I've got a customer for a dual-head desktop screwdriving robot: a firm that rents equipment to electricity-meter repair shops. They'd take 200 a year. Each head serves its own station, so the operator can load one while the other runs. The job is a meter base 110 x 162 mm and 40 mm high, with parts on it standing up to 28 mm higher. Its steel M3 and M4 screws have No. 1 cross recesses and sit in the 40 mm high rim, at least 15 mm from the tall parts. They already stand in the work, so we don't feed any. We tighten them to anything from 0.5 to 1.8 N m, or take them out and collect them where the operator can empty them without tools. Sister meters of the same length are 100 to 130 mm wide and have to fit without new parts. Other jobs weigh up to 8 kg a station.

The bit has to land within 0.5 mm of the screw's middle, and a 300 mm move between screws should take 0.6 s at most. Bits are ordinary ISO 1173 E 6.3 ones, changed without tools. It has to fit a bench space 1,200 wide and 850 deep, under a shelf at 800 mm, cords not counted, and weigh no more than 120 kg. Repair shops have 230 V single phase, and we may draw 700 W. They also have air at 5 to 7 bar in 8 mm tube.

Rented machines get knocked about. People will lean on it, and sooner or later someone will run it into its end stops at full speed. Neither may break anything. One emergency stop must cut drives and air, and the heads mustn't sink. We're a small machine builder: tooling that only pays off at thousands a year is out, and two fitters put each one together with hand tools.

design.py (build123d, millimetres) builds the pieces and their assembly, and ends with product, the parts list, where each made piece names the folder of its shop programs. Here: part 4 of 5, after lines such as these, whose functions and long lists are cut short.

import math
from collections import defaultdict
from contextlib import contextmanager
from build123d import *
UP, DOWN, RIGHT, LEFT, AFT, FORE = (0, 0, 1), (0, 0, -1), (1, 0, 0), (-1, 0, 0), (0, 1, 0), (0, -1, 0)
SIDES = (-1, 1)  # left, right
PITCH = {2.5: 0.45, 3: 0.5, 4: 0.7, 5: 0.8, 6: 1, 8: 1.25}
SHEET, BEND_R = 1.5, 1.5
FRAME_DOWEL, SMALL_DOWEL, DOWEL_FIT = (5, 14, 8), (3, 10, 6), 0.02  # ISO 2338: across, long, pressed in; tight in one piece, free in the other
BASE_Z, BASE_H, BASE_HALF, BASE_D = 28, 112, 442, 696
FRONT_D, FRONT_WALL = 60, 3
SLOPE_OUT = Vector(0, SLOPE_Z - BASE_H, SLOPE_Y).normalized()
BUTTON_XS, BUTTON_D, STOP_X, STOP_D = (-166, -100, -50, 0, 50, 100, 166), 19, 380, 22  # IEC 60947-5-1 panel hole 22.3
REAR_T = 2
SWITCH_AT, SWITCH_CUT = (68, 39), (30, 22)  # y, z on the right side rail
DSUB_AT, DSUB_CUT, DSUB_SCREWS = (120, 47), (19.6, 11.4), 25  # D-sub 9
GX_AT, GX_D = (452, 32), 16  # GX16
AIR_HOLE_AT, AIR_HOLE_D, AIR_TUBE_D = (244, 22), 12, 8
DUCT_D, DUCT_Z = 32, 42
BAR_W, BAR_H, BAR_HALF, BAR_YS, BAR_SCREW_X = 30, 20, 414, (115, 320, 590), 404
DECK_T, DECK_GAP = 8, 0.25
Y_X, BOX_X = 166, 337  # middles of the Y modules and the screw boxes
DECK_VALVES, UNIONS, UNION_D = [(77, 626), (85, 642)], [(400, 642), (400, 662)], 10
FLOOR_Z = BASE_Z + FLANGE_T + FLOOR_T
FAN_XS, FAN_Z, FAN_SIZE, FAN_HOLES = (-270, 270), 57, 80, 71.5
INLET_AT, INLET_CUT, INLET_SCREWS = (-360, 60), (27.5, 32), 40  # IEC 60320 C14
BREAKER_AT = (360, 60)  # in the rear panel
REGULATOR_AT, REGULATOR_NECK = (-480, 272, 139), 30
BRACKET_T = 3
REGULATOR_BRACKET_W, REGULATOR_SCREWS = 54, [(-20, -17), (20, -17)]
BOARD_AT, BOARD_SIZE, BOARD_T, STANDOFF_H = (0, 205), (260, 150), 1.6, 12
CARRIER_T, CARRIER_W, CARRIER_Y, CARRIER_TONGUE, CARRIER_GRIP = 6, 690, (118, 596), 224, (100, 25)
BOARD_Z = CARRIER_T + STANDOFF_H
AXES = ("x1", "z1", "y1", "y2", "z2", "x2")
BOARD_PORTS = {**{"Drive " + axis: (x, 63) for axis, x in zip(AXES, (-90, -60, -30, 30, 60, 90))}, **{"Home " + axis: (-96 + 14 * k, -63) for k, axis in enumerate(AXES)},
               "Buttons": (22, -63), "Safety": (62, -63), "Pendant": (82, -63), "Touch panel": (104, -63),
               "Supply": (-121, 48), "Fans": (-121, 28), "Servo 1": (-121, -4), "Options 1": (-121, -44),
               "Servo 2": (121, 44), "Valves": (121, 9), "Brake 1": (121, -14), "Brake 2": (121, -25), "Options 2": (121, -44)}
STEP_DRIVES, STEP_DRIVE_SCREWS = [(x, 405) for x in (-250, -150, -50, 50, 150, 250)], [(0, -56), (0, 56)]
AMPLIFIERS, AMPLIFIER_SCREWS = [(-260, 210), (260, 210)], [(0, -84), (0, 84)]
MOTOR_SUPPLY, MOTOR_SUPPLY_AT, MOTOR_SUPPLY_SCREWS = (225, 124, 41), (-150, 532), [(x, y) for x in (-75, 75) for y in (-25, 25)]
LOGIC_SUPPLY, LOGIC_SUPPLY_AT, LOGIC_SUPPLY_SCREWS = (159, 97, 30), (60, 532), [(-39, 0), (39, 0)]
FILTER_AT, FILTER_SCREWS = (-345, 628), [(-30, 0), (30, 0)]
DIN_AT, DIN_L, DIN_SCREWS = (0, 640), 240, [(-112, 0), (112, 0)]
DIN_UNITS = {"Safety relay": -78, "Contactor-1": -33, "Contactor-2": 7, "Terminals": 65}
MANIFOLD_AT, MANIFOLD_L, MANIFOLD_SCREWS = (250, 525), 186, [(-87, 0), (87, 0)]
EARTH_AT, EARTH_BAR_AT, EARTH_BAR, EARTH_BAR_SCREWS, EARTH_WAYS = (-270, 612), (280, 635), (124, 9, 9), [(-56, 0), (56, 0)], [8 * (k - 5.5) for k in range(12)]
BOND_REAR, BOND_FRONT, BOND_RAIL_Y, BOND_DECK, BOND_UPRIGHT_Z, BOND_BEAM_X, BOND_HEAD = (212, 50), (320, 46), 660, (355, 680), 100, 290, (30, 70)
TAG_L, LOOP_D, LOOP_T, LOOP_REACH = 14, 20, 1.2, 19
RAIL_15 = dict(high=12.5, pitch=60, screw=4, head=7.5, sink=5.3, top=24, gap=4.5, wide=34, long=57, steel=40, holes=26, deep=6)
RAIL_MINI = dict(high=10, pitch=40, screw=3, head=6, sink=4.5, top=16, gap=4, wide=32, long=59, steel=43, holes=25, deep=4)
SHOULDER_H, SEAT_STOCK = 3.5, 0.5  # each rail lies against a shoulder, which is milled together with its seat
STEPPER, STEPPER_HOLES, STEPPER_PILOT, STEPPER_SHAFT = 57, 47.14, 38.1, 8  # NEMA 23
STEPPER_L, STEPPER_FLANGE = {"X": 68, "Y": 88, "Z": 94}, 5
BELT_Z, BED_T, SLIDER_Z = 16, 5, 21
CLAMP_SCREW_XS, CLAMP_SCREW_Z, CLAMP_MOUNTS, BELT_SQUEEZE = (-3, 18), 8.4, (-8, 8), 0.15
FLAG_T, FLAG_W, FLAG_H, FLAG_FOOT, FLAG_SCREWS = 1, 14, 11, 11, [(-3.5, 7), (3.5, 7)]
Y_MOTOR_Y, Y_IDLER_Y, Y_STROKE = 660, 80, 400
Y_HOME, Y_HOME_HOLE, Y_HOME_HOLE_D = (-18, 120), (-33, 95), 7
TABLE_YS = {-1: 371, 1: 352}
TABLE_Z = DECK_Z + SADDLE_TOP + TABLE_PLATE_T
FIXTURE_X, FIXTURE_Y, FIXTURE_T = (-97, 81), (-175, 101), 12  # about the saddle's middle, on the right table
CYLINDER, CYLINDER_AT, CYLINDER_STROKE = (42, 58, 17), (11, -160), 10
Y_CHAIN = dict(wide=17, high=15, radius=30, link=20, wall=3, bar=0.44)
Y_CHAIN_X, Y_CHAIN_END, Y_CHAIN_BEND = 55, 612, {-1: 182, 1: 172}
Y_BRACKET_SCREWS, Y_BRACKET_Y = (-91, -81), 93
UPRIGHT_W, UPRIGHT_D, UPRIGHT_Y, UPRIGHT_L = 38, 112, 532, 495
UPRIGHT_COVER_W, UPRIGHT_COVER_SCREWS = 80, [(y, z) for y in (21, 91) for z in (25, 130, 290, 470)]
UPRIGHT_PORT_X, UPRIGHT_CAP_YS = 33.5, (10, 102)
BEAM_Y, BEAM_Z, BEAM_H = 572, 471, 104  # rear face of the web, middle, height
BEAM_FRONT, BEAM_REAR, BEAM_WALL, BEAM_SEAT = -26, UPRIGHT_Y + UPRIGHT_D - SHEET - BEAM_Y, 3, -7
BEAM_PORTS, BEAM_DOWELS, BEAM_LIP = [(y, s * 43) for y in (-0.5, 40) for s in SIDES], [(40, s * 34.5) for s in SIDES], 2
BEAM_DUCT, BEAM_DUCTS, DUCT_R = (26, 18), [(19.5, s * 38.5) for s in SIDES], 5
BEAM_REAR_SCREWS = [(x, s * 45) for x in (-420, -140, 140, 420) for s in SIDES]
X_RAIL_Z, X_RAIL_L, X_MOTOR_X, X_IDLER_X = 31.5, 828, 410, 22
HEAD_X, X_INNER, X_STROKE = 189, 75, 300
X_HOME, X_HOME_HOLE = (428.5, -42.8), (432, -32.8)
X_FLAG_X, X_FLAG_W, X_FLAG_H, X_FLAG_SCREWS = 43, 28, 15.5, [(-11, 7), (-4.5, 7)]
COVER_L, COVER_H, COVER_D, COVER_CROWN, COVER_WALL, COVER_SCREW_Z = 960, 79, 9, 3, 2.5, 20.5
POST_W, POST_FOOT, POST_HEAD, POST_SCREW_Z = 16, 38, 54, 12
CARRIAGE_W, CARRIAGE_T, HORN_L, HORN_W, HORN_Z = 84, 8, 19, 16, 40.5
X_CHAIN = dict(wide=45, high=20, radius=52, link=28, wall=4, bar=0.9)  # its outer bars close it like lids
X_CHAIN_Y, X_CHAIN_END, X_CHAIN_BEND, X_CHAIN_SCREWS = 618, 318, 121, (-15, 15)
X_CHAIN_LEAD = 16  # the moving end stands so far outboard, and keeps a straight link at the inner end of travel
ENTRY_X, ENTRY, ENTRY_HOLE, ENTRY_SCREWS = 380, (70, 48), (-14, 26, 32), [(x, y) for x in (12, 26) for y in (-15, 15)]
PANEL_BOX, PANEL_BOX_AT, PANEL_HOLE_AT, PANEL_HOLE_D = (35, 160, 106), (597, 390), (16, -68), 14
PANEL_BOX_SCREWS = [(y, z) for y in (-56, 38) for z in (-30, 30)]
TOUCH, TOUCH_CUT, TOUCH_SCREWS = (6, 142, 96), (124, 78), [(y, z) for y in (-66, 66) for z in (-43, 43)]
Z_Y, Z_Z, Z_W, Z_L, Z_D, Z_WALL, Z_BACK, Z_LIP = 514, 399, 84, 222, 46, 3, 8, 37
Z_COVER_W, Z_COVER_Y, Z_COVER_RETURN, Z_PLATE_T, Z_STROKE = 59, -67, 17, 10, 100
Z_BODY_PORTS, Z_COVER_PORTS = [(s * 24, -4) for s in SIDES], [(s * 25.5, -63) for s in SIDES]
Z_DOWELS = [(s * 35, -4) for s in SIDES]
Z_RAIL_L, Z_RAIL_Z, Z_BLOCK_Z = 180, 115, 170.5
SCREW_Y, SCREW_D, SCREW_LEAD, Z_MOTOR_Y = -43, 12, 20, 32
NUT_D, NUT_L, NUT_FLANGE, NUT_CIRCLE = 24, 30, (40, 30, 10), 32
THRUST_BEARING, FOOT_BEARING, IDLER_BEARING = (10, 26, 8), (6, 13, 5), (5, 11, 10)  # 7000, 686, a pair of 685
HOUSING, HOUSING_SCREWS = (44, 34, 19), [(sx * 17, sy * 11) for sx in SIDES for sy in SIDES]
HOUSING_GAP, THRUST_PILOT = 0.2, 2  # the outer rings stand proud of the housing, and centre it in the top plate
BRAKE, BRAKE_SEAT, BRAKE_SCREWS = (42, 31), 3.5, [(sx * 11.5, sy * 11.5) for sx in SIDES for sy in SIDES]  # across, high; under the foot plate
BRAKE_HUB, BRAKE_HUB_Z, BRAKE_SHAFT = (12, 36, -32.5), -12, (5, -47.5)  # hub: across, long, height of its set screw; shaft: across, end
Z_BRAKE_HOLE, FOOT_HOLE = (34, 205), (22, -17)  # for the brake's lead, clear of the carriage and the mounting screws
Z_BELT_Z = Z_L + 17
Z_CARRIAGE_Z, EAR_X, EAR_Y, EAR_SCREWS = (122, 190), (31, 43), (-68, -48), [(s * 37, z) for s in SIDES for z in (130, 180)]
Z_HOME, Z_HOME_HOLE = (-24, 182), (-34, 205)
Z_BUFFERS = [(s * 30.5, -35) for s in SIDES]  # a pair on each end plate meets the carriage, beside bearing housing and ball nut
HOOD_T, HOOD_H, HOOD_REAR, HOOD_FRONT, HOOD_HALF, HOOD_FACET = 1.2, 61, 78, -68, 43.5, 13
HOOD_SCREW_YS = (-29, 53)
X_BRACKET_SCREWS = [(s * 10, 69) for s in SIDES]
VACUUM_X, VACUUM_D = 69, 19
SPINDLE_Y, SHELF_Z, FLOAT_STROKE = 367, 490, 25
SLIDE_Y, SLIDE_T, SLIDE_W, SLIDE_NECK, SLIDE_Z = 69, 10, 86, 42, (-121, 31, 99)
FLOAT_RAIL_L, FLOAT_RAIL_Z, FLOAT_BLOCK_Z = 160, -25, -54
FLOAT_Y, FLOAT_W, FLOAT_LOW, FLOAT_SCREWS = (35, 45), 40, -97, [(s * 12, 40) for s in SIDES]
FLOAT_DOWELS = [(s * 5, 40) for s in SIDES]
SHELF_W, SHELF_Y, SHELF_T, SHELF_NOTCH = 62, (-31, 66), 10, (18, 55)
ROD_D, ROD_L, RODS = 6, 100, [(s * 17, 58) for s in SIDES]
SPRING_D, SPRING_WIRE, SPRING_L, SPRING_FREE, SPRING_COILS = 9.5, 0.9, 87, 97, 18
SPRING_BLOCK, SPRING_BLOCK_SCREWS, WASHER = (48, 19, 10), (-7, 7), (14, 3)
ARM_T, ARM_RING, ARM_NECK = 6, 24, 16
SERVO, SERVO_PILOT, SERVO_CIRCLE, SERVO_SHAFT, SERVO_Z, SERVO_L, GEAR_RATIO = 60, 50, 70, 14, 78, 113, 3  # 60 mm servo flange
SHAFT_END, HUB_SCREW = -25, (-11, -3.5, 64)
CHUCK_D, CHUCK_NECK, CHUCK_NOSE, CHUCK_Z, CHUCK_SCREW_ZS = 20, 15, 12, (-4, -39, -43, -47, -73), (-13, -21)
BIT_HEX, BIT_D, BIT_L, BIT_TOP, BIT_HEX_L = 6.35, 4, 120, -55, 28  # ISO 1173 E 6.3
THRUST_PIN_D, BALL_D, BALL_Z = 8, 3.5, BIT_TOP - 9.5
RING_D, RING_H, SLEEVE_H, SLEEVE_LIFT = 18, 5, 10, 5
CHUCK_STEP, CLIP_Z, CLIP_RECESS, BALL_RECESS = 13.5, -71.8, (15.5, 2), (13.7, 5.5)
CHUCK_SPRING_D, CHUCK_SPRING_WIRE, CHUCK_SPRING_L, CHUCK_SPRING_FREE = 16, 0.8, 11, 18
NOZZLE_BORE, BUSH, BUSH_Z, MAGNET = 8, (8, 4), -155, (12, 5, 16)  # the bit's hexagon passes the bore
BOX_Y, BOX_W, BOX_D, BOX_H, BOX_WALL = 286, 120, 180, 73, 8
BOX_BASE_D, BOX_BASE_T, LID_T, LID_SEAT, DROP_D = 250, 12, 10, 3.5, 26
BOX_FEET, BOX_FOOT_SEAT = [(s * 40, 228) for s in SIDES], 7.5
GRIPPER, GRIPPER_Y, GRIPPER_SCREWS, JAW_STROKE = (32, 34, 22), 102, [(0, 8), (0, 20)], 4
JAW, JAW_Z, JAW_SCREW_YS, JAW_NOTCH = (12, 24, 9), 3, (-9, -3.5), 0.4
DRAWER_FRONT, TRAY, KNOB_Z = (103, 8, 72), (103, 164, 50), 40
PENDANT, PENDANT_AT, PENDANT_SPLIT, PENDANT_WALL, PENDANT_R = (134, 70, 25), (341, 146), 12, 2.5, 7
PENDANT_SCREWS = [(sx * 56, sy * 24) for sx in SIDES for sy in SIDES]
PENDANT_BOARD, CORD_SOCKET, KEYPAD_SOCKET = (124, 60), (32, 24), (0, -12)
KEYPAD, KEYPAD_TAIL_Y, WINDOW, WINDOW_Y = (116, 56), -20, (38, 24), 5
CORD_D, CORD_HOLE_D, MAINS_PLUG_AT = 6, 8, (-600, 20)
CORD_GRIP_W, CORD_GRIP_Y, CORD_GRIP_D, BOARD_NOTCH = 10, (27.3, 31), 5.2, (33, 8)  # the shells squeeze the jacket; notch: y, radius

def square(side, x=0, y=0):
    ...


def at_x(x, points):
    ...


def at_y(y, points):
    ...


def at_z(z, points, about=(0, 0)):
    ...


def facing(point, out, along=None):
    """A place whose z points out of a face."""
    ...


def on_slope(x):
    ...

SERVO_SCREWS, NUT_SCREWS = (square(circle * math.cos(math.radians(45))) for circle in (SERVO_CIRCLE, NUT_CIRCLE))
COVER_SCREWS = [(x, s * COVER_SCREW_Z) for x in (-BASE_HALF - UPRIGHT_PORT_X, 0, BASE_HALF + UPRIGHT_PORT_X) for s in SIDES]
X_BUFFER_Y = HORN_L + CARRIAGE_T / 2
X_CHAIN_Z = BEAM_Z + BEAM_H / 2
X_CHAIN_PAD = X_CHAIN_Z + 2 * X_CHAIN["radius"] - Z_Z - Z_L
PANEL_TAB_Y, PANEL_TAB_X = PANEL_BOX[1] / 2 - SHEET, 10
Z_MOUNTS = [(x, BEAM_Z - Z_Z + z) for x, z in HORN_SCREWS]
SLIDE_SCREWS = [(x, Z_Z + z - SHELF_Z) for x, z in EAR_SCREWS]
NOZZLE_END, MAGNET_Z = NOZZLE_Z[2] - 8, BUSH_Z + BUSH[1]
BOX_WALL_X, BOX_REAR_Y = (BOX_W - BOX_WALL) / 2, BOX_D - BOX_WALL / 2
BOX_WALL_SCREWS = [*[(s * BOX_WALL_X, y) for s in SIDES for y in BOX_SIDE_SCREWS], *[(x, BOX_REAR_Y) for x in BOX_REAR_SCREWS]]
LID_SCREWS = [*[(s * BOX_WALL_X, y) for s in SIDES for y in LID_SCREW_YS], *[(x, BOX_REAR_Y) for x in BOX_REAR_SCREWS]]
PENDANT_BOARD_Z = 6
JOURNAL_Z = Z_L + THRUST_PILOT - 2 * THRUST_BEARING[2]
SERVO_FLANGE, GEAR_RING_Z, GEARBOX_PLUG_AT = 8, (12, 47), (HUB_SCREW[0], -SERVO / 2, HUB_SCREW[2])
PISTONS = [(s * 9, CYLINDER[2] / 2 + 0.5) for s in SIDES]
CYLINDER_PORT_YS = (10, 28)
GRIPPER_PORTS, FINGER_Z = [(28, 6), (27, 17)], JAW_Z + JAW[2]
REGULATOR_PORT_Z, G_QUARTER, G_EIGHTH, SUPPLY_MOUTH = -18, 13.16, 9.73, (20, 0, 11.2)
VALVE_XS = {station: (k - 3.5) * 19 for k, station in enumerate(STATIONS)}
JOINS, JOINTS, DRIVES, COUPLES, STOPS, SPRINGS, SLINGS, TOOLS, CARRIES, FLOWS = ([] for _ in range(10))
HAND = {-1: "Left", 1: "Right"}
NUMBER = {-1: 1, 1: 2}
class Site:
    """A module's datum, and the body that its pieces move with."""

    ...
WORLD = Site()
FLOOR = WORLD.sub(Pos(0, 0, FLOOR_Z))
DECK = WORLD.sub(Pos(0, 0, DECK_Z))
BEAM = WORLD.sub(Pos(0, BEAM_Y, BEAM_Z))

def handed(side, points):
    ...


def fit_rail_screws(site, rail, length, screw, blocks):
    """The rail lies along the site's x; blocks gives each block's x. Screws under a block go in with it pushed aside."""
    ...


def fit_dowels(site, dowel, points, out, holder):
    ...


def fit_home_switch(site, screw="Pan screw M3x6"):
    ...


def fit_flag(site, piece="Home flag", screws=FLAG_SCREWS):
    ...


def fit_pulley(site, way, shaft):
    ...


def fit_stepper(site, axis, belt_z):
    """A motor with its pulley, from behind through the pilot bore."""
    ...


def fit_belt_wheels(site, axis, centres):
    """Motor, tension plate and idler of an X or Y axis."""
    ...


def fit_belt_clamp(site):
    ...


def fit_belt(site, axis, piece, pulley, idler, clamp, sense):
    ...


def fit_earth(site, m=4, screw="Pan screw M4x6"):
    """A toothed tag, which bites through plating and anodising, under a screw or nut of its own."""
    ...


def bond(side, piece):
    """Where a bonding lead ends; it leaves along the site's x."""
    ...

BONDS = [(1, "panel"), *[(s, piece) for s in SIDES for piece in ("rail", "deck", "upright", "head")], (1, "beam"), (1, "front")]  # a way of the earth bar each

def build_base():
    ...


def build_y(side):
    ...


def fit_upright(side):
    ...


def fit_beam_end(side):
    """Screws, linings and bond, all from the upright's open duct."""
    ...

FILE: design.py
def build_beam():
    """Gives the sites of the two X carriages, each at the foot of its Z body."""
    carriages, drives, wheels = {}, {}, {}
    for s in SIDES:
        reach = sorted(s * (x - HEAD_X) for x in (X_INNER, X_INNER + X_STROKE))  # each head has its half of the beam
        carriages[s] = WORLD.joint(f"x{NUMBER[s]}", "slide", RIGHT, Pos(s * HEAD_X, Z_Y, BEAM_Z), range=reach)
        drives[s] = BEAM.sub(facing((s * X_MOTOR_X, 0, 0), FORE, (-s, 0, 0)))
    uprights = {-1: fit_upright(-1)}
    with BEAM.group("beam", RIGHT, 40):  # end-on onto the left upright's dowel holes
        beam = BEAM.fit("Beam")
        fit_earth(bond(1, "beam"))
        for s in SIDES:
            fit_dowels(BEAM, FRAME_DOWEL, at_x(s * BASE_HALF, BEAM_DOWELS), (s, 0, 0), beam)
            fit_home_switch(BEAM.sub(facing((s * X_HOME[0], BEAM_SEAT - SHOULDER_H, X_HOME[1]), FORE)), "Pan screw M3x5")
            BEAM.fit("Beam grommet", facing((s * X_HOME_HOLE[0], BEAM_SEAT, X_HOME_HOLE[1]), FORE), FORE)
        for z in (-X_RAIL_Z, X_RAIL_Z):
            rail = BEAM.sub(facing((0, BEAM_SEAT, z), FORE))
            runners = {rail.sub(body=carriages[s].body).copy("X block", Pos(s * HEAD_X, 0, 0)): s * HEAD_X for s in SIDES}
            rail.put([rail.copy("X rail"), *runners], UP)
            fit_rail_screws(rail, RAIL_15, X_RAIL_L, "Cap screw M4x14", runners)
        for s in SIDES:
            wheels[s] = fit_belt_wheels(drives[s], carriages[s].body, X_MOTOR_X - X_IDLER_X)
        centre = BEAM.fit("Centre post", way=FORE)
        BEAM.screws("Cap screw M4x12", [(0, 0, s * POST_SCREW_Z) for s in SIDES], AFT)
    fit_beam_end(-1)
    uprights[1] = fit_upright(1)
    fit_beam_end(1)
    for s, carriage in carriages.items():
        with carriage.group(carriage.body + " carriage", FORE):
            clamp = fit_belt_clamp(carriage.sub(facing((0, BEAM_Y - Z_Y, 0), FORE, (-s, 0, 0))))
            carriage.fit("X carriage", way=FORE)
            carriage.screws("Cap screw M3x20", [(x, HORN_L + 4, 0) for x in CLAMP_MOUNTS], FORE, 30)
            fit_flag(carriage.sub(facing((s * X_FLAG_X, HORN_L + CARRIAGE_T, X_HOME[1]), AFT, LEFT)), "X flag", handed(-s, X_FLAG_SCREWS))
            for way, x, stop in ((-s, X_INNER, centre), (s, X_INNER + X_STROKE, uprights[s])):
                buffer, = carriage.screws("Buffer", [(way * CARRIAGE_W / 2, X_BUFFER_Y, 0)], (way, 0, 0))
                STOPS.append({"joint": carriage.body, "at": s * (x - HEAD_X), "between": [buffer, stop]})
        carriage.screws("Cap screw M4x8", [p for z in (-X_RAIL_Z, X_RAIL_Z) for p in at_y(HORN_L + 4.5, square(RAIL_15["holes"], 0, z))], FORE, 20)
        fit_belt(drives[s], carriage.body, "X belt", *wheels[s], clamp, s)
    cover = WORLD.sub(Pos(0, UPRIGHT_Y, BEAM_Z))
    cover.fit("Beam cover", way=FORE)
    cover.screws("Pan screw M3x16", at_y(2 - COVER_D - COVER_CROWN, COVER_SCREWS), FORE)
    BEAM.fit("Beam rear cover", Pos(0, BEAM_REAR, 0), AFT)
    BEAM.screws("Pan screw M3x6", at_y(BEAM_REAR + SHEET, BEAM_REAR_SCREWS), AFT)
    for s in SIDES:
        post = WORLD.sub(Pos(s * BASE_HALF, UPRIGHT_Y + UPRIGHT_D / 2, BASE_Z) * Rot(0, 0, 90 - 90 * s))
        post.fit("Upright cover", Pos(UPRIGHT_W - SHEET, 0, 0), RIGHT)
        post.screws("Pan screw M3x6", [(UPRIGHT_W, y - UPRIGHT_D / 2, z) for y, z in UPRIGHT_COVER_SCREWS], RIGHT)
        post.fit("Upright cap", Pos(0, 0, UPRIGHT_L))
        post.screws("Pan screw M3x8", [(UPRIGHT_PORT_X, y - UPRIGHT_D / 2, UPRIGHT_L + SHEET) for y in UPRIGHT_CAP_YS], UP)
        entry = WORLD.sub(Pos(s * ENTRY_X, X_CHAIN_Y, X_CHAIN_Z) * Rot(0, 0, 90 - 90 * s))
        with entry.group(HAND[s] + " cable entry", UP):
            entry.fit("Cable entry plate")
            entry.fit("Entry strip", Pos(ENTRY_HOLE[0], 0, SHEET))
        entry.screws("Pan screw M3x6", at_z(SHEET, ENTRY_SCREWS), UP)
    return {s: carriage.sub(Pos(0, 0, Z_Z - BEAM_Z)) for s, carriage in carriages.items()}


def build_z(side, module):
    """Gives the site of the Z carriage."""
    axis, screw_at = f"z{NUMBER[side]}", Pos(0, SCREW_Y, 0)
    slide = module.joint(axis, "slide", UP, range=[-Z_STROKE, 0])
    screw = module.joint(axis + " screw", "hinge", UP, screw_at)
    top = module.sub(Pos(0, 0, Z_L))
    with module.group(axis + " module", FORE, 150):
        body = module.fit("Z body")
        fit_dowels(module, SMALL_DOWEL, at_z(0, Z_DOWELS), DOWN, body)
        fit_dowels(top, SMALL_DOWEL, at_z(0, Z_DOWELS), UP, body)
        for hole in (Z_HOME_HOLE, Z_BRAKE_HOLE):
            module.fit("Z grommet", facing(*at_y(0, [hole]), AFT), AFT)
        rail = module.sub(facing((0, -Z_BACK, Z_RAIL_Z), FORE, UP))
        _, runner = rail.put([rail.copy("Z rail"), rail.sub(body=axis).copy("Z block", Pos(Z_BLOCK_Z - Z_RAIL_Z, 0, 0))], UP)
        fit_rail_screws(rail, RAIL_MINI, Z_RAIL_L, "Cap screw M3x12", {runner: Z_BLOCK_Z - Z_RAIL_Z})
        fit_home_switch(module.sub(facing((Z_HOME[0], -Z_BACK, Z_HOME[1]), FORE, UP)))
        with slide.group(axis + " carriage", FORE):
            slide.fit("Z carriage")
            nut, spindle = slide.put([slide.copy("Ball nut", Pos(0, SCREW_Y, Z_CARRIAGE_Z[0])), screw.copy("Ball screw", Rot(0, 0, -90))], DOWN, 140)
            slide.screws("Cap screw M4x16", at_z(Z_CARRIAGE_Z[0] - NUT_FLANGE[2], NUT_SCREWS, (0, SCREW_Y)), DOWN)
            fit_flag(slide.sub(facing((Z_HOME[0], -Z_BACK - RAIL_MINI["top"], Z_HOME[1]), AFT, DOWN)))
        slide.screws("Cap screw M3x35", at_y(SCREW_Y - 12.5, square(RAIL_MINI["holes"], 0, Z_BLOCK_Z)), FORE, 45)
        module.fit("Z cover", way=FORE)
        inner, _ = module.put([site.copy(piece, Pos(0, 0, -FOOT_BEARING[2])) for site, piece in ((screw, "Foot bearing inner"), (module.sub(screw_at), "Foot bearing outer"))], DOWN)
        JOINS.append([inner, spindle, "press"])
        with module.group(axis + " foot", DOWN, 60):
            module.fit("Z foot plate")
            module.fit("Foot grommet", Pos(*FOOT_HOLE, 0))
            module.screws("Short buffer", at_z(0, Z_BUFFERS), UP)
        module.screws("Cap screw M4x20", at_z(-Z_PLATE_T, Z_BODY_PORTS), DOWN)
        module.screws("Cap screw M3x12", at_z(4 - Z_PLATE_T, Z_COVER_PORTS), DOWN, 20)
        top.fit("Bearing housing", Pos(0, SCREW_Y, -HOUSING_GAP))
        for z in (JOURNAL_Z, JOURNAL_Z + THRUST_BEARING[2]):
            module.put([site.copy(piece, Pos(0, 0, z)) for site, piece in ((screw, "Thrust bearing inner"), (module.sub(screw_at), "Thrust bearing outer"))], UP)
        screw.fit("Locknut", Pos(0, 0, Z_L + THRUST_PILOT))  # tightened while it stands free; the top plate passes over it
        with top.group(axis + " top", UP):
            top.fit("Z top plate")
            fit_earth(bond(side, "head"))
            top.screws("Long buffer", at_z(0, Z_BUFFERS), DOWN)
            motor = top.sub(facing((0, Z_MOTOR_Y, 0), UP, (side, 0, 0)))
            pulley = fit_stepper(motor, axis, Z_BELT_Z - Z_L)
            motor.screws("Cap screw M4x20", at_z(-STEPPER_FLANGE, square(STEPPER_HOLES)), DOWN)
            motor.screws("Nut M4", at_z(Z_PLATE_T, square(STEPPER_HOLES)), UP)
            top.fit("X chain bracket", way=DOWN, travel=100)
            top.screws("Cap screw M4x10", at_z(-BRACKET_T, X_BRACKET_SCREWS), DOWN)
        top.screws("Cap screw M4x20", [*at_z(Z_PLATE_T, Z_BODY_PORTS), *at_z(Z_PLATE_T, HOUSING_SCREWS, (0, SCREW_Y))], UP)
        top.screws("Cap screw M3x16", at_z(Z_PLATE_T, Z_COVER_PORTS), UP)
        driven = fit_pulley(screw.sub(facing((0, 0, Z_BELT_Z), DOWN, FORE)), DOWN, spindle)
        belt = module.lay("Z belt", facing((0, SCREW_Y, Z_BELT_Z), UP, AFT), "wound")  # endless: it goes on together with the screw's pulley, and the motor is drawn back to tension it
        _, hub = module.put([module.copy("Screw brake", Pos(0, SCREW_Y, -Z_PLATE_T)), screw.copy("Brake hub", Pos(0, 0, BRAKE_HUB_Z))], DOWN)
        module.screws("Cap screw M3x35", at_z(BRAKE_SEAT - BRAKE[1] - Z_PLATE_T, BRAKE_SCREWS, (0, SCREW_Y)), DOWN)
        screw.screws("Set screw M4x4", [(0, -BRAKE_HUB[0] / 2, BRAKE_HUB_Z + BRAKE_HUB[2])], FORE)
        JOINS.append([hub, spindle, "clamp"])
    module.screws("Cap screw M5x20", at_y(-Z_BACK, Z_MOUNTS), FORE, 90)
    COUPLES.append({"follows": screw.body, "drive": axis, "ratio": -360 / SCREW_LEAD, "between": [spindle, nut], "unit": True})
    COUPLES.append({"follows": axis + " motor", "drive": screw.body, "between": [pulley, driven], "belt": belt})

    chain = WORLD.lay("X chain", facing((side * X_CHAIN_BEND, X_CHAIN_Y, X_CHAIN_Z), UP, (side, 0, 0)), "threaded")
    WORLD.screws("Pan screw M3x6", [(side * X_CHAIN_END, X_CHAIN_Y + y, X_CHAIN_Z + 2) for y in X_CHAIN_SCREWS], UP, 30)
    top.screws("Pan screw M3x8", [(side * X_CHAIN_LEAD, X_CHAIN_Y - Z_Y + y, X_CHAIN_PAD + 2) for y in X_CHAIN_SCREWS], UP, 30)
    SLINGS.append([chain, "frame", module.body])
    with top.group(axis + " hood", UP):
        JOINS.append([top.fit("Hood wall"), top.fit("Hood top"), "weld"])
    face, (front, rear) = HOOD_HALF + HOOD_T, HOOD_SCREW_YS
    top.screws("Pan screw M3x8", [(-side * face, y, Z_PLATE_T / 2) for y in HOOD_SCREW_YS], (-side, 0, 0))
    top.screws("Pan screw M3x8", [(side * face, rear, Z_PLATE_T / 2)], (side, 0, 0))
    holder = top.sub(Pos(side * face, front, Z_PLATE_T / 2) * Rot(0, 0, 90 - 90 * side))
    clip = holder.fit("Filter clip", way=RIGHT)
    holder.screws("Cap screw M3x10", [(3, 0, 0)], RIGHT, 45)
    JOINS.append([holder.fit("Vacuum filter", facing((VACUUM_X - face, 0, 0), AFT), RIGHT), clip, "snap"])
    return slide


def build_head(side, carriage):
    n = NUMBER[side]
    slide = carriage.sub(Pos(0, SPINDLE_Y - Z_Y, SHELF_Z - Z_Z))
    head = slide.joint(f"float {n}", "slide", UP, range=[0, FLOAT_STROKE], holds_by="load")  # the working stroke; rods and springs have more
    spindle, rotor = head.joint(f"spindle {n}", "hinge", UP), head.joint(f"spindle {n} rotor", "hinge", UP)
    with slide.group(f"slide {n}", FORE):
        slide.fit("Slide plate", Pos(0, SLIDE_Y, 0))
        rail = slide.sub(facing((0, SLIDE_Y, FLOAT_RAIL_Z), FORE, UP))
        _, runner = rail.put([rail.copy("Float rail"), rail.sub(body=head.body).copy("Float block", Pos(FLOAT_BLOCK_Z - FLOAT_RAIL_Z, 0, 0))], UP)
        fit_rail_screws(rail, RAIL_15, FLOAT_RAIL_L, "Cap screw M4x14", {runner: FLOAT_BLOCK_Z - FLOAT_RAIL_Z})
        slide.fit("Spring block", Pos(0, SLIDE_Y, SPRING_L), FORE)
        slide.screws("Cap screw M4x12", [(x, SLIDE_Y + SLIDE_T - 5, SPRING_L + SPRING_BLOCK[2] / 2) for x in SPRING_BLOCK_SCREWS], AFT, 20)
    slide.screws("Cap screw M5x12", at_y(SLIDE_Y + 5.5, SLIDE_SCREWS), FORE, 20)
    with head.group(f"float plate {n}", FORE):
        plate = head.fit("Float plate")
        fit_dowels(head, SMALL_DOWEL, at_z(-SHELF_T, FLOAT_DOWELS), UP, plate)
        fit_dowels(head, SMALL_DOWEL, at_z(FLOAT_LOW, FLOAT_DOWELS), DOWN, plate)
    head.screws("Cap screw M4x10", at_y(FLOAT_Y[0] + 5, square(RAIL_15["holes"], 0, FLOAT_BLOCK_Z)), FORE, 20)
    head.fit("Shelf", path=[[0, 0, 10], [0, -100, 0]])
    head.screws("Cap screw M4x14", at_z(-5, FLOAT_SCREWS), UP, 22)
    for x, y in RODS:
        spring = slide.fit("Float spring", Pos(x, y, 0), FORE)
        SPRINGS.append({"copy": spring, "from": [head.body, head.point((x, y, 0))], "to": [slide.body, slide.point((x, y, SPRING_L))]})
        washer = slide.fit("Stop washer", Pos(x, y, ROD_L - WASHER[1]))
        rod = head.fit("Spring rod", Pos(x, y, ROD_L), travel=ROD_L + 15)
    STOPS.append({"joint": head.body, "at": 0, "between": [rod, washer]})

    gearbox = [head.copy(piece) for piece in ("Gearbox flange", "Gearbox ring", "Gearbox adapter")]
    sun, carrier = rotor.copy("Gearbox input"), spindle.copy("Gearbox output")
    head.put([*gearbox, sun, carrier], UP)
    head.screws("Cap screw M5x12", at_z(5.5 - SHELF_T, SERVO_SCREWS), DOWN, 130)
    by = head.put([site.copy(piece, Pos(0, 0, SERVO_Z) * Rot(0, 0, 90 - 90 * side)) for site, piece in ((head, "Servo motor"), (rotor, "Servo rotor"))], UP)
    head.screws("Cap screw M4x16", at_z(SERVO_Z + SERVO_FLANGE, SERVO_SCREWS), UP)
    rotor.screws("Cap screw M4x12", [HUB_SCREW], FORE, 45)
    JOINS.append([sun, by[1], "clamp"])
    JOINS.append([head.fit("Gearbox plug", facing(GEARBOX_PLUG_AT, FORE), FORE), gearbox[2], "press"])  # by its soft ribs
    DRIVES.append({"joint": spindle.body, "by": by, "rated": 3.5, "peak": 10, "speed": 6000})  # 1.27 N m at 3000 rpm, through 3:1
    COUPLES.append({"follows": rotor.body, "drive": spindle.body, "ratio": GEAR_RATIO, "between": [sun, carrier], "unit": True})

    with spindle.group(f"chuck {n}", DOWN, 40):
        chuck = spindle.fit("Chuck body")
        spindle.fit("Thrust pin", Pos(0, 0, BIT_TOP))
        bit = spindle.fit("Bit", Pos(0, 0, BIT_TOP), DOWN)
        spindle.fit("Chuck ring", Pos(0, 0, CHUCK_Z[3] - RING_H), DOWN, 140)
        spring = spindle.fit("Chuck spring", Pos(0, 0, CHUCK_Z[4] + SLEEVE_H), DOWN, 140)
        spindle.fit("Ball", Pos(0, (BALL_D - CHUCK_NOSE) / 2, BALL_Z), FORE)
        release = spindle.joint(f"bit release {n}", "slide", UP, Pos(0, 0, CHUCK_Z[4]), range=[0, SLEEVE_LIFT])
        sleeve, ring = release.fit("Chuck sleeve", way=DOWN, travel=140), spindle.fit("Snap ring", Pos(0, 0, CLIP_Z), DOWN, 140)
    JOINS.append([ring, chuck, "snap"])
    SPRINGS.append({"copy": spring, "from": [release.body, release.point((0, 0, SLEEVE_H))], "to": [spindle.body, release.point((0, 0, SLEEVE_H + CHUCK_SPRING_L))]})
    STOPS.extend({"joint": release.body, "at": at, "between": [sleeve, stop]} for at, stop in ((0, ring), (SLEEVE_LIFT, chuck)))
    spindle.screws("Set screw M4x4", [(0, -CHUCK_D / 2, z) for z in CHUCK_SCREW_ZS], FORE)
    TOOLS.append({"on": bit, "at": spindle.point((0, 0, BIT_TOP - BIT_L)), "payload_kg": 0.01})  # one screw
    with head.group(f"nozzle {n}", DOWN, 90):
        head.fit("Nozzle body")
        head.fit("Guide arm", Pos(0, 0, FLOAT_LOW))
        head.fit("Nozzle nut", Pos(0, 0, FLOAT_LOW))
    head.screws("Cap screw M4x14", at_z(FLOAT_LOW - ARM_T, FLOAT_SCREWS), DOWN)
    with head.group(f"nozzle tip {n}", DOWN, 60):
        tip = head.fit("Nozzle tip")
        JOINS.append([head.fit("Bit bush", Pos(0, 0, BUSH_Z)), tip, "press"])
        JOINS.append([head.fit("Ring magnet", Pos(0, 0, MAGNET_Z)), tip, "glue"])


LID_Z, PENDANT_LIFT = BOX_BASE_T + BOX_H + LID_T, 120


def build_box(side):
    n, box = NUMBER[side], DECK.sub(Pos(side * BOX_X, BOX_Y, 0))
    with box.group(f"box {n}", UP, 40):
        box.fit("Box base")
        for s in SIDES:
            box.fit("Box side", Pos(s * BOX_WALL_X, 0, BOX_BASE_T))
        rear = box.fit("Box rear", Pos(0, BOX_REAR_Y, BOX_BASE_T))
        box.screws("Sunk screw M3x20", at_z(0, BOX_WALL_SCREWS), DOWN)
    box.screws("Cap screw M5x12", at_z(BOX_BASE_T - BOX_FOOT_SEAT, BOX_FEET), UP, 25)
    lid = box.sub(Pos(0, 0, LID_Z))
    gripper = lid.sub(Pos(0, GRIPPER_Y, 0))
    with lid.group(f"lid {n}", UP, 30):
        fingers = {s: gripper.joint(f"jaw {n} {HAND[s].lower()}", "slide", (-s, 0, 0), Pos(s * (JAW_STROKE + JAW[0] / 2 + 0.5), 0, FINGER_Z), range=[0, JAW_STROKE]) for s in SIDES}
        body, *moving = gripper.put([gripper.copy("Gripper"), *[finger.copy("Gripper finger") for finger in fingers.values()]], UP)
        for (s, finger), copy in zip(fingers.items(), moving):
            finger.fit("Gripper jaw", Pos(-s * JAW[0] / 2, 0, -JAW[2] / 2) * Rot(0, 90 - 90 * s, 0), FORE)
            finger.screws("Cap screw M2.5x12", [(0, y, 6) for y in JAW_SCREW_YS], UP)
            DRIVES.append({"joint": finger.body, "by": [body, copy], "rated": 19, "peak": 26, "speed": 50})  # one valve works both fingers together
        for y, z in GRIPPER_PORTS:
            gripper.fit("Elbow", facing((side * GRIPPER[0] / 2, y, z), (side, 0, 0), (0, 1, 0.4)), (side, 0, 0))
        gripper.screws("Port plug", at_x(-side * GRIPPER[0] / 2, GRIPPER_PORTS), (-side, 0, 0))
        lid.fit("Box lid", way=DOWN)
        gripper.screws("Pan screw M3x16", at_z(-LID_T, GRIPPER_SCREWS), DOWN)
    lid.screws("Cap screw M3x16", at_z(-LID_SEAT, LID_SCREWS), UP, 22)
    drawer = box.joint(f"drawer {n}", "slide", FORE, Pos(0, 0, BOX_BASE_T), range=[0, 80], comes_out=True, **({"after": {"pendant": PENDANT_LIFT}} if side > 0 else {}))  # beyond its range a hand carries it
    with drawer.group(f"drawer {n}", FORE, 180):
        drawer.fit("Drawer front")
        tray = drawer.fit("Drawer tray", Pos(0, DRAWER_FRONT[1], 0), AFT)
        drawer.screws("Cap screw M4x16", [(0, DRAWER_FRONT[1] + FLAG_T, KNOB_Z)], AFT)
        drawer.screws("Knob", [(0, 2, KNOB_Z)], FORE)
    STOPS.append({"joint": drawer.body, "at": 0, "between": [tray, rear]})

def build_outfit():
    """Regulator, touch panel, pendant and plugs."""
    air = WORLD.sub(Pos(*REGULATOR_AT))
    air.fit("Regulator bracket", way=LEFT)
    air.screws("Pan screw M4x8", at_x(-BASE_HALF - REGULATOR_AT[0] - BRACKET_T, REGULATOR_SCREWS), LEFT)
    with air.group("regulator", DOWN, 50):
        air.put([air.copy(piece) for piece in ("Regulator", "Regulator bowl", "Regulator drain")], UP)
        air.fit("Gauge", facing((-21, 0, REGULATOR_PORT_Z), LEFT), LEFT)
        inlet, outlet = (air.sub(facing((0, s * 21, REGULATOR_PORT_Z), (0, s, 0), along)) for s, along in zip(SIDES, ((0.4, 0, -1), DOWN)))
        for port in (inlet, outlet):
            port.fit("Supply elbow")
    FLOWS.append({"of": "air", "bar": 7, "in": inlet.point(SUPPLY_MOUTH), "out": outlet.point(SUPPLY_MOUTH), "bore": 4})
    air.fit("Regulator ring", Pos(0, 0, BRACKET_T))
    WORLD.fit("Tube grommet", Pos(-BASE_HALF, FRONT_D, BASE_Z) * facing((0, *AIR_HOLE_AT), LEFT), LEFT, 10)

    panel = WORLD.sub(Pos(BASE_HALF + UPRIGHT_W, *PANEL_BOX_AT))
    back = panel.fit("Panel back", way=RIGHT)
    for s in SIDES:
        JOINS.append([panel.fit("Clinch nut", facing((PANEL_TAB_X, s * (PANEL_TAB_Y - SHEET), 0), (0, -s, 0)), (0, -s, 0), 10), back, "press"])
    panel.screws("Pan screw M4x10", at_x(SHEET, PANEL_BOX_SCREWS), RIGHT)
    with panel.group("touch panel", RIGHT):
        panel.fit("Panel box")
        panel.fit("Panel grommet", Pos(*PANEL_HOLE_AT, PANEL_BOX[2] / 2))
        panel.fit("Touch panel", Pos(PANEL_BOX[0] + SHEET, 0, 0), RIGHT)
        panel.screws("Pan screw M3x6", at_x(PANEL_BOX[0], TOUCH_SCREWS), LEFT)
    for s in SIDES:
        panel.screws("Pan screw M3x6", [(PANEL_TAB_X, s * PANEL_BOX[1] / 2, 0)], (0, s, 0))

    pendant = DECK.joint("pendant", "slide", UP, Pos(*PENDANT_AT), range=[0, PENDANT_LIFT], loose=True)  # it only lies on the deck
    with pendant.group("pendant", UP):
        pendant.fit("Pendant bottom")
        pcb = pendant.fit("Pendant board", Pos(0, 0, PENDANT_BOARD_Z))
        JOINS.append([pendant.fit("Display", Pos(0, WINDOW_Y, PENDANT_BOARD_Z + BOARD_T)), pcb, "solder"])
        pendant.fit("Pendant grommet", facing((0, PENDANT[1] / 2, PENDANT_SPLIT), AFT))
        with pendant.group("pendant face", UP):  # the keypad's tail is locked in its socket before the shells close
            shell = pendant.fit("Pendant top")
            JOINS.append([pendant.fit("Keypad", Pos(0, 0, PENDANT[2] - 0.5)), shell, "glue"])
        pendant.screws("Tapping screw 2.9x16", at_z(3, PENDANT_SCREWS), DOWN, 22)
    side = WORLD.sub(Pos(BASE_HALF, FRONT_D, BASE_Z))
    JOINS.append([side.fit("D-sub plug", facing((0, *DSUB_AT), RIGHT), RIGHT), "D-sub socket-1", "press"])  # pushed on by hand, held by its contacts
    side.screws("Round plug", [(0, *GX_AT)], RIGHT)
    JOINS.append([WORLD.fit("Cord connector", facing((INLET_AT[0], BASE_D, BASE_Z + INLET_AT[1]), AFT, LEFT), AFT), "Mains inlet-1", "press"])  # likewise
    WORLD.fit("Mains plug", Pos(*MAINS_PLUG_AT))


def build_robot():
    build_base()
    for side in SIDES:
        build_y(side)
        build_box(side)
    for side, module in build_beam().items():
        build_head(side, build_z(side, module))
    build_outfit()


# ---------------------------------------------------------------- cables and tubes

CABLES = []
LEAD, GREY, BLACK_CORE, EARTH, AIR = "black rubber", "grey plastic", "black plastic", "#9ab020 plastic", "white plastic"
LOOM_Z, LOOM_X, LOOM_Y, LOOM_FRONT = 100, 385, BAR_YS[1] + LOOP_REACH, BAR_YS[0] - LOOP_REACH  # the harness runs over the electrics and under the cross bars
HOOD_L, HOOD_CLAMP = 26, [(-5.5, 9), (5.5, 9)]
SERVO_LEADS = {  # outward from the spindle: both ends of the in-line plug, then the loop to the motor
    (-1, "encoder"): [(86, 48, 93), (70, -10, 26), (60, -25, 10), (40, -26, 20), (39, 0, 70), (39, 14, 115)],
    (-1, "motor"): [(90, 28, 107), (112, 1, 75), (114, -22, 48), (82, -38, 14), (40, -28, 32), (37, -6, 85)],
    (1, "encoder"): [(71, 21, 89), (47, -43, 35), (37, -64, 19), (22, -86, 52), (25, -62, 112)],
    (1, "motor"): [(82, 43, 68), (96, 23, 26), (94, 8, 2), (44, -46, 4), (34, -52, 62)]}


def on(site, *points):
    return [(site.body, Vector(site.point(p))) for p in points]


def cable(d, finish, points, radius=None):
    """Straight runs through the points, with a bend at each."""
    ways = [b - a for (_, a), (_, b) in zip(points, points[1:])]
    through = [(*points[0], ways[0])]
    for (body, p), a, b in zip(points[1:], ways, ways[1:]):
        back = min((radius or 4 * d) * math.tan(math.radians(a.get_angle(b)) / 2) + 0.5, 0.49 * a.length, 0.49 * b.length)
        through += [(body, p - a.normalized() * back, a), (body, p + b.normalized() * back, b)]
    through.append((*points[-1], ways[-1]))
    CABLES.append({"d": d, "finish": finish, "through": [[body, [round(v, 2) for v in p], [round(v, 3) for v in way.normalized()]] for body, p, way in through]})


def board_port(name):
    return Vector(*BOARD_AT, FLOOR_Z + BOARD_Z + BOARD_T) + Vector(BOARD_PORTS[name])


def drive_port(axis, port):
    return Vector(*STEP_DRIVES[AXES.index(axis)], FLOOR_Z + CARRIER_T + 24) + Vector(32, {"signal": -30, "encoder": 2, "motor": 24, "supply": 42}[port])


def amplifier_port(side, port):
    return Vector(*AMPLIFIERS[side > 0], FLOOR_Z + CARRIER_T + 34) + Vector(71, {"signal": -52, "encoder": -14, "motor": 18, "mains": 54}[port])


def valve_port(valve, y=0):
    return Vector(*MANIFOLD_AT, FLOOR_Z + CARRIER_T + 47) + Vector(VALVE_XS[valve], y)


def din_port(unit, side, x=0):
    return Vector(*DIN_AT, FLOOR_Z) + Vector(DIN_UNITS[unit] + x, side * 32, 30 if unit == "Terminals" else 50)


def earth_port(side, piece):
    return Vector(*EARTH_BAR_AT, FLOOR_Z + EARTH_BAR[2]) + Vector(EARTH_WAYS[BONDS.index((side, piece))], 0)


def to_tag(side, piece):
    return on(bond(side, piece), (TAG_L + 14, 0, 2.2), (TAG_L, 0, 2.2))


def rise(port, *over):
    """From a terminal up into the harness, and on over the given places."""
    return on(WORLD, port, *[(x, y, LOOM_Z) for x, y in (tuple(port)[:2], *over)])


def link(d, finish, start, end, *over):
    cable(d, finish, rise(start, *over) + rise(end)[::-1])


def lay_base_bonds():
    duct_y, duct_z = UPRIGHT_Y + UPRIGHT_D / 2, BASE_Z + DUCT_Z + 11
    cable(3, EARTH, rise(earth_port(1, "panel"), (BOND_REAR[0], 650)) + on(FLOOR, (BOND_REAR[0], 665, 12)) + to_tag(1, "panel"))
    cable(3, EARTH, rise(earth_port(1, "front"), (360, 570), (360, 230)) + on(FLOOR, (372, 200, 12), (372, BOND_FRONT[1], 12)) + to_tag(1, "front"))
    for s in SIDES:
        for piece in ("rail", "deck"):
            cable(3, EARTH, rise(earth_port(s, piece), *[(x, LOOM_Y) for x in (220, -300) if s < 0], (s * 335, 650)) + to_tag(s, piece))
        cable(3, EARTH, rise(earth_port(s, "upright"), (250 + 60 * s, LOOM_Y), (s * 360, LOOM_Y))
              + on(WORLD, (s * LOOM_X, duct_y, duct_z), (s * (BASE_HALF + 14), duct_y, duct_z)) + to_tag(s, "upright"))


def lay_base_wiring():
    motor_supply, logic_supply = (Vector(x - size[0] / 2 + 7, y, FLOOR_Z + CARRIER_T + 18) for (x, y), size in ((MOTOR_SUPPLY_AT, MOTOR_SUPPLY), (LOGIC_SUPPLY_AT, LOGIC_SUPPLY)))
    mains_filter, across = Vector(*FILTER_AT, FLOOR_Z + 29), Vector(0, 1)
    inlet, breaker = (WORLD.sub(Pos(x, BASE_D - 24, BASE_Z + z)) for x, z in (INLET_AT, BREAKER_AT))
    wall = WORLD.sub(Pos(BASE_HALF, FRONT_D, BASE_Z))

    def from_wall(at, deep, dy=0):
        return on(wall, (-deep, at[0] + dy, at[1]), (-70, at[0] + dy, at[1]), (-100, at[0] + dy, LOOM_Z - BASE_Z))

    cable(6, LEAD, on(inlet, (6, 0, 6), (6, -50, 6)) + on(WORLD, mains_filter + Vector(-9, -6)))
    cable(3, EARTH, on(inlet, (-6, 0, 10), (-6, -16, 10)) + on(FLOOR, (EARTH_AT[0] - 15, EARTH_AT[1] + 46, 45)) + to_tag(1, "floor"))
    cable(6, LEAD, rise(mains_filter + Vector(14, 0), (-290, 590), (-290, LOOM_FRONT - 4), (290, LOOM_FRONT - 4)) + from_wall(SWITCH_AT, 24, -7)[::-1])
    cable(6, LEAD, from_wall(SWITCH_AT, 24, 7) + on(WORLD, (368, 260, LOOM_Z), (368, 625, LOOM_Z)) + on(breaker, (8, -25, 0), (8, 0, 0)))
    cable(6, LEAD, rise(din_port("Terminals", -1, 30), (352, LOOM_Y)) + on(breaker, (-8, -25, 0), (-8, 0, 0)))
    link(7, LEAD, din_port("Terminals", -1, 18), logic_supply - across * 35)
    link(7, LEAD, din_port("Terminals", -1, 6), motor_supply - across * 40)
    link(6, "red plastic", motor_supply + across * 20, din_port("Terminals", -1, -6))
    for finish, x in ((LEAD, 9), ("red plastic", -9)):  # mains and 48 V, through both contactors
        link(6, finish, din_port("Terminals", 1, x), din_port("Contactor-1", 1, x))
        link(6, finish, din_port("Contactor-1", -1, x), din_port("Contactor-2", -1, x))
        link(6, finish, din_port("Contactor-2", 1, x), din_port("Terminals", 1, x - 22))
    link(5, GREY, logic_supply + across * 25, board_port("Supply"), (-100, 480))
    link(5, GREY, board_port("Safety"), din_port("Safety relay", -1, 16))
    for x, unit in ((0, "Contactor-1"), (8, "Contactor-2")):  # coil and mirror contact
        link(4, GREY, din_port("Safety relay", -1, x), din_port(unit, -1))
    for axis in AXES:
        link(5, "red plastic", din_port("Terminals", -1, -31), drive_port(axis, "supply"))
        link(5, GREY, board_port("Drive " + axis), drive_port(axis, "signal"))
    link(6, GREY, board_port("Valves"), valve_port("dump", 39) - Vector(0, 0, 2), (160, 560))
    for s, x in zip(SIDES, FAN_XS):
        link(7, LEAD, din_port("Terminals", -1, 4 * s - 17), amplifier_port(s, "mains"))
        link(5, GREY, board_port(f"Servo {NUMBER[s]}"), amplifier_port(s, "signal"))
        for core, finish in zip(SIDES, ("red plastic", BLACK_CORE)):
            cable(1.6, finish, rise(board_port("Fans") + across * 1.25 * core, (-80, 612 + core), (x + core, 620)) + on(WORLD, (x + core, BASE_D - REAR_T - 25, BASE_Z + FAN_Z)))
    to_relay = [(x, din_port("Safety relay", -1, -8 - 5 * k)) for k, x in enumerate((STOP_X, BUTTON_XS[1], BUTTON_XS[-2]))]  # both stop channels; the reset buttons' second poles
    for x, port in [*[(x, board_port("Buttons")) for x in BUTTON_XS], *to_relay]:
        button = WORLD.sub(Pos(0, 0, BASE_Z) * facing(on_slope(x), SLOPE_OUT))
        cable(5 if x == STOP_X else 3, GREY, on(button, (0, 0, -32 if x == STOP_X else -30), (0, 0, -60)) + rise(port, (port.X, LOOM_FRONT), *[(300, LOOM_FRONT)] * (x == STOP_X))[::-1])
    cable(4, GREY, rise(board_port("Pendant")) + from_wall(DSUB_AT, 10)[::-1])
    cable(4, GREY, rise(board_port("Touch panel"), (300, LOOM_Y)) + from_wall(GX_AT, 12)[::-1])

    air = WORLD.sub(Pos(*REGULATOR_AT))
    y, z = FRONT_D + AIR_HOLE_AT[0], BASE_Z + AIR_HOLE_AT[1]
    dump_x, dump_z = valve_port("dump").X, FLOOR_Z + CARRIER_T + 12
    cable(AIR_TUBE_D, AIR, on(air, (0, 32.2, REGULATOR_PORT_Z - 20)) + on(WORLD, (REGULATOR_AT[0], y, z), (-365, y, z), (-365, 440, LOOM_Z),
                                                                 (dump_x, 440, LOOM_Z), (dump_x, 474, dump_z), (dump_x, MANIFOLD_AT[1] - 25, dump_z)))
    pendant = DECK.sub(Pos(*PENDANT_AT), "pendant")
    cable(CORD_D, LEAD, on(pendant, (0, CORD_GRIP_Y[0] - 1, PENDANT_SPLIT), (0, 65, PENDANT_SPLIT)) + on(DECK, (391, 253, 4), (455, 302, 14))
          + on(wall, (65, 235, 60), (110, 250, -25), (215, 230, -25), (190, DSUB_AT[0], -25), (100, *DSUB_AT), (62, *DSUB_AT)), 80)
    socket_x, socket_y = CORD_SOCKET
    cable(2.5, GREY, on(pendant, (0, CORD_GRIP_Y[0] - 1, PENDANT_SPLIT), (2, 23, PENDANT_SPLIT), (12, 24, PENDANT_SPLIT), (20, socket_y, 20.5), (socket_x, socket_y, 20.5), (socket_x, socket_y, 14)))  # the cord's bare cores
    panel = WORLD.sub(Pos(BASE_HALF + UPRIGHT_W, *PANEL_BOX_AT) * Pos(*PANEL_HOLE_AT))
    cable(CORD_D, LEAD, on(panel, (0, 7, 0), (0, 0, 25), (0, 0, 76), (30, -55, 60), (75, -95, -170))
          + on(wall, (150, 380, -25), (215, 400, -25), (200, GX_AT[0] + 15, -25), (120, GX_AT[0], -25), (80, *GX_AT), (40, *GX_AT)), 80)
    cord_x, cord_y = MAINS_PLUG_AT
    cable(7, LEAD, on(inlet, (0, 74, 5), (0, 115, 5), (-110, 70, -12)) + on(WORLD, (cord_x, BASE_D + 10, 3.5), (cord_x, cord_y + 100, 3.5), (cord_x, cord_y + 40, 15), (cord_x, cord_y, 15)), 80)


def lay_table_lines(side):
    axis, table_y = f"y{NUMBER[side]}", TABLE_YS[side]
    module = DECK.sub(Pos(side * Y_X, 0, 0))
    for port, x, d in (("motor", -7, 6), ("encoder", 7, 5)):
        socket = (x, Y_MOTOR_Y - STEPPER / 2 - 5, 10 - STEPPER_L["Y"])
        cable(d, LEAD, rise(drive_port(axis, port), (side * Y_X + x, 600)) + on(module, (x, socket[1] - 18, socket[2] + 3), socket))
    cable(3, GREY, rise(board_port("Home " + axis), (side * Y_X + Y_HOME_HOLE[0], Y_HOME_HOLE[1])) + on(module, (*Y_HOME_HOLE, BED_T + 6), (Y_HOME[0] - 6, Y_HOME[1] - 3.5, BED_T + 3)))

    chain, table = DECK.sub(Pos(side * Y_CHAIN_X, 0, Y_CHAIN["high"] / 2)), Site(Pos(side * Y_CHAIN_X, table_y, TABLE_Z + Y_CHAIN["high"] / 2), axis)
    bend, radius = Y_CHAIN_BEND[side], Y_CHAIN["radius"]
    for k, (s, (union_x, union_y), port_y) in enumerate(zip(SIDES, DECK_VALVES, CYLINDER_PORT_YS)):
        x, valve_x = 2.3 * s, side * (Y_X + CYLINDER_AT[0] - CYLINDER[0] / 2 - 7.6 - Y_CHAIN_X)
        valve_y, valve_z = CYLINDER_AT[1] + port_y + 14 * s, FIXTURE_T + PISTONS[0][1] - Y_CHAIN["high"] / 2
        valve = DECK.sub(facing((side * union_x, union_y, 7.6), UP, (-0.3 * side, 1, 0)))
        cable(4, AIR, rise(valve_port(f"clamp {NUMBER[side]}", 10 * s), (side * 25, 570), (side * 25, 611)) + on(DECK, (side * 25, 611, -DECK_T - 7.6), *[(side * (union_x - far), union_y, -DECK_T - 7.6) for far in (45, 14)]))
        cable(4, AIR, on(valve, (14, 0, 0), (48, 0, 0), (42, 0, 28)) + on(chain, (x, union_y + 18, 28), (x, union_y + 14, 0), (x, Y_CHAIN_END, 0), (x, bend + 2 * radius, 0), (x, bend - radius, 0))
              + on(chain.sub(body=axis), (x, bend - radius, 2 * radius), (x, bend + 95, 2 * radius))
              + on(table, (x, Y_BRACKET_Y - 10, 0), (x, Y_BRACKET_Y + 35, 0), (x, Y_BRACKET_Y + 30, 34), (x, 20, 18), (x, -90, 28),
                   (valve_x - side * 40, valve_y + 28 * s, 26), (valve_x, valve_y + 24 * s, valve_z), (valve_x, valve_y, valve_z)), radius)
        (union_x, union_y), (y, z) = UNIONS[k], GRIPPER_PORTS[k]
        elbow = DECK.sub(Pos(side * (BOX_X + GRIPPER[0] / 2 + 7.6), BOX_Y + GRIPPER_Y + y, LID_Z + z))
        cable(4, AIR, rise(valve_port(f"gripper {NUMBER[side]}", 10 * s), (side * 300, 610)) + on(DECK, (side * 365, union_y, -23), (side * union_x, union_y, -23), (side * union_x, union_y, 60),
              (side * (union_x - 15), union_y - 45, 112 + 5 * k)) + on(elbow, (0, 75, 30), (0, 13, 5.2)), 250)


def fit_lead_plug(site, piece):
    site.fit(piece, way=RIGHT)
    for s in SIDES if piece == "Encoder plug" else ():
        site.fit("Plug hood", Pos(0, 0, s * HOOD_L) * Rot(0, 90 - 90 * s, 0), RIGHT)


def lay_head_lines(side):
    """Up the upright, through the beam's rear chamber, and by the drag chain to the head."""
    n = NUMBER[side]
    x_axis, z_axis = f"x{n}", f"z{n}"
    module, head = Site(Pos(side * HEAD_X, Z_Y, Z_Z), x_axis), Site(Pos(side * HEAD_X, SPINDLE_Y, SHELF_Z), f"float {n}")

    def out(site, *points):
        return on(site, *handed(side, points))

    def to_beam(k, port):
        """The k-th of nine lines, side by side in each opening."""
        row, column = divmod(k, 3)
        y, z, x = UPRIGHT_Y + UPRIGHT_D / 2 + 7.5 * (column - 1), BASE_Z + DUCT_Z + 7.5 * (row - 1), BASE_HALF + 30 - 7 * row
        duct_y, duct_z = BEAM_DUCTS[k in (6, 7)]  # the X motor's two take the upper opening
        slot_y, slot_z = BEAM_Y + duct_y + 2.8 * (min(k, 6) - 2.8 if k not in (6, 7) else 5 * (k - 6.5)), BEAM_Z + duct_z + 6.6 * (k % 2 - 0.5)
        return rise(port, (side * 270, LOOM_Y), (side * LOOM_X, LOOM_Y), (side * LOOM_X, 540)) + out(
            WORLD, (LOOM_X + 5, y, z), (BASE_HALF - 12, y, z), (x, y, z), (x, y, z + 36), (x, slot_y, slot_z - 36), (x, slot_y, slot_z), (BASE_HALF - 8, slot_y, slot_z), (X_MOTOR_X - 45, slot_y, slot_z))

    def to_head(k, port):
        y, low, radius = X_CHAIN_Y + 6 * (k - 2.5), X_CHAIN_Z + X_CHAIN["high"] / 2, X_CHAIN["radius"]
        x, entry_y, end = ENTRY_X + ENTRY_HOLE[0] + 6 * (k % 2), X_CHAIN_Y + 4 * (k - 2.5), low + 2 * radius
        return (to_beam(k, port) + out(WORLD, (x, entry_y, BEAM_Z + 20), (x, entry_y, low + 14), (X_CHAIN_END + 12, y, low), (X_CHAIN_BEND + 2 * radius, y, low), (X_CHAIN_BEND - radius, y, low))
                + out(Site(body=x_axis), (X_CHAIN_BEND - radius, y, low + 2 * radius), (HEAD_X - 18, y, end), (HEAD_X + 55 + 3 * k, y, end)))

    clip_x, clip_y, clip_z = HOOD_HALF + HOOD_T + 7, HOOD_SCREW_YS[0], Z_L + Z_PLATE_T / 2
    for k, (port, piece, dz, socket_y, socket_z) in enumerate((("encoder", "Encoder plug", 8, -5 * side, 162), ("motor", "Power plug", -8, 4 * side, 122))):
        loop = SERVO_LEADS[side, port]
        a, b = map(Vector, handed(side, loop[:2]))
        plug = head.sub(facing((a + b) / 2, a - b, (a - b).cross(Vector(UP)) * side))
        cable(CORD_D, LEAD, to_head(k, amplifier_port(side, port)) + out(module, (clip_x + 4, 50, clip_z + dz), (clip_x, clip_y + 25, clip_z + dz), (clip_x, clip_y - 35, clip_z + dz))
              + out(head, loop[0]) + on(plug, (0, 0, 0)), X_CHAIN["radius"])
        cable(CORD_D, LEAD, on(plug, (0, 0, 0)) + out(head, *loop[1:], (37, socket_y, socket_z - 14), (37, socket_y, socket_z)), X_CHAIN["radius"])
        fit_lead_plug(plug, piece)
    for k, port, y in ((2, "motor", -7), (3, "encoder", 7)):
        x, y = STEPPER / 2 + 3.2, Z_MOTOR_Y + y
        cable(8 - k, LEAD, to_head(k, drive_port(z_axis, port)) + out(module, (58, 70, Z_L - 8), (x, y + 4, Z_L - 18), (x, y, Z_L + 16 - STEPPER_L["Z"])), X_CHAIN["radius"])
    link(3, GREY, board_port(f"Brake {n}"), drive_port(z_axis, "motor"))  # the brake's two cores go on in the motor's cable
    hole_x, hole_z = Z_HOME_HOLE
    cable(3, GREY, to_head(4, board_port("Home " + z_axis)) + out(module, (66, 80, hole_z))
          + on(module, (hole_x, 80, hole_z), (hole_x, 0, hole_z), (hole_x, -Z_BACK - 9, hole_z), (Z_HOME[0] - 5, -Z_BACK - 5, Z_HOME[1] + 3.5)), X_CHAIN["radius"])
    (brake_x, brake_z), (foot_x, foot_y) = Z_BRAKE_HOLE, FOOT_HOLE
    cable(3, GREY, to_head(4, board_port(f"Brake {n}")) + out(module, (66, 80, brake_z))
          + on(module, (brake_x, 80, brake_z), (brake_x, 0, brake_z), (brake_x, foot_y, brake_z), (foot_x, foot_y, brake_z - 35), (foot_x, foot_y, -26), (13.8, -27.2, -26)), X_CHAIN["radius"])
    cable(4, AIR, to_head(5, valve_port(f"vacuum {n}")) + out(module, (VACUUM_X, 50, clip_z), (VACUUM_X, clip_y + 26, clip_z)), X_CHAIN["radius"])  # spare: it ends at the filter
    for k, port, z in ((6, "motor", -7), (7, "encoder", 7)):
        socket = (STEPPER_L["X"] - 10, z)
        cable(12 - k, LEAD, to_beam(k, drive_port(x_axis, port)) + out(BEAM, (X_MOTOR_X - 85, 25, 25), (X_MOTOR_X - 75, *socket), (X_MOTOR_X - STEPPER / 2 - 5, *socket)))
    cable(3, GREY, to_beam(8, board_port("Home " + x_axis))[:-1]
          + out(BEAM, (X_HOME_HOLE[0], 20, X_HOME_HOLE[1]), (X_HOME_HOLE[0], BEAM_SEAT - 6, X_HOME_HOLE[1]), (X_HOME[0], BEAM_SEAT - 6, X_HOME[1] + 6.7)))
    cable(3, EARTH, to_head(4, earth_port(side, "head")) + out(module, (76, BOND_HEAD[1], Z_L)) + to_tag(side, "head"), X_CHAIN["radius"])
    if side > 0:
        cable(3, EARTH, to_beam(8, earth_port(side, "beam")) + to_tag(side, "beam"))


def lay_cables():
    lay_base_wiring()
    lay_base_bonds()
    for side in SIDES:
        lay_table_lines(side)
        lay_head_lines(side)


# ---------------------------------------------------------------- pieces

AL, EXTRUDED, AL_SHEET, INOX, POM = "aluminium 6061-T6", "aluminium 6063-T6", "aluminium 5052-H32", "stainless steel 304", "acetal (POM)"
SILVER, BLACK = "#c4c6c9 anodised aluminium", "black plastic"


def threads(points, out, d, deep, pitch=None, male=False):
    return [{"male": male, "d": d, "pitch": pitch or PITCH[d], "from": list(p), "to": list(Vector(p) - Vector(out) * deep)} for p in points]


def thread(z, d, deep, pitch=None, male=False):
    return threads([(0, 0, z)], UP, d, deep, pitch, male)


def made(material, finish, **more):
    return {"material": material, "finish": finish, **more}


def bought(name, material, finish, grams, tapped_holes=(), **more):
    return {"bought": name, "material": material, "finish": finish, "grams": grams, **({"threads": tapped_holes} if tapped_holes else {}), **more}


def guide(rail, length, grams, runner=False):
    name = f"profile rail and carriage {'15 low, 7.8' if rail is RAIL_15 else 'miniature 15 long, 6.37'} kN, {length} long"
    return bought(name, "bearing steel", "ground steel", grams, threads(at_z(rail["top"], square(rail["holes"])), UP, rail["screw"], rail["deep"]) if runner else ())


X_UNIT = "closed-loop stepper motor NEMA 23, 57 x 56, 1.2 N m, 3 A, with magnetic encoder 68 long"
Y_UNIT = "closed-loop stepper motor NEMA 23, 57 x 76, 1.9 N m, 3 A, with magnetic encoder 88 long"
Z_UNIT = "closed-loop stepper motor NEMA 23, 57 x 56, 1.2 N m, 3 A, with 24 V power-off brake and magnetic encoder 94 long"
IDLER_UNIT = "toothed idler HTD 3M, 20 teeth, 9 mm belt, on two ball bearings 685"
SERVO_UNIT = "AC servo motor 60 mm, 400 W, 1.27 N m, 3000 rpm, 17-bit encoder"
GEARBOX_UNIT = "planetary gearbox 60 mm, 3:1, clamping hub 14, sealed"
SCREW_UNIT = "ball screw and nut 12 x 20, thread 204 long, C7"
BRAKE_UNIT = "power-off brake 24 V 6 W, 0.4 N m, 42 x 31, hub with bore 5"
CYLINDER_UNIT = "twin-rod air cylinder, bore 10, stroke 10"
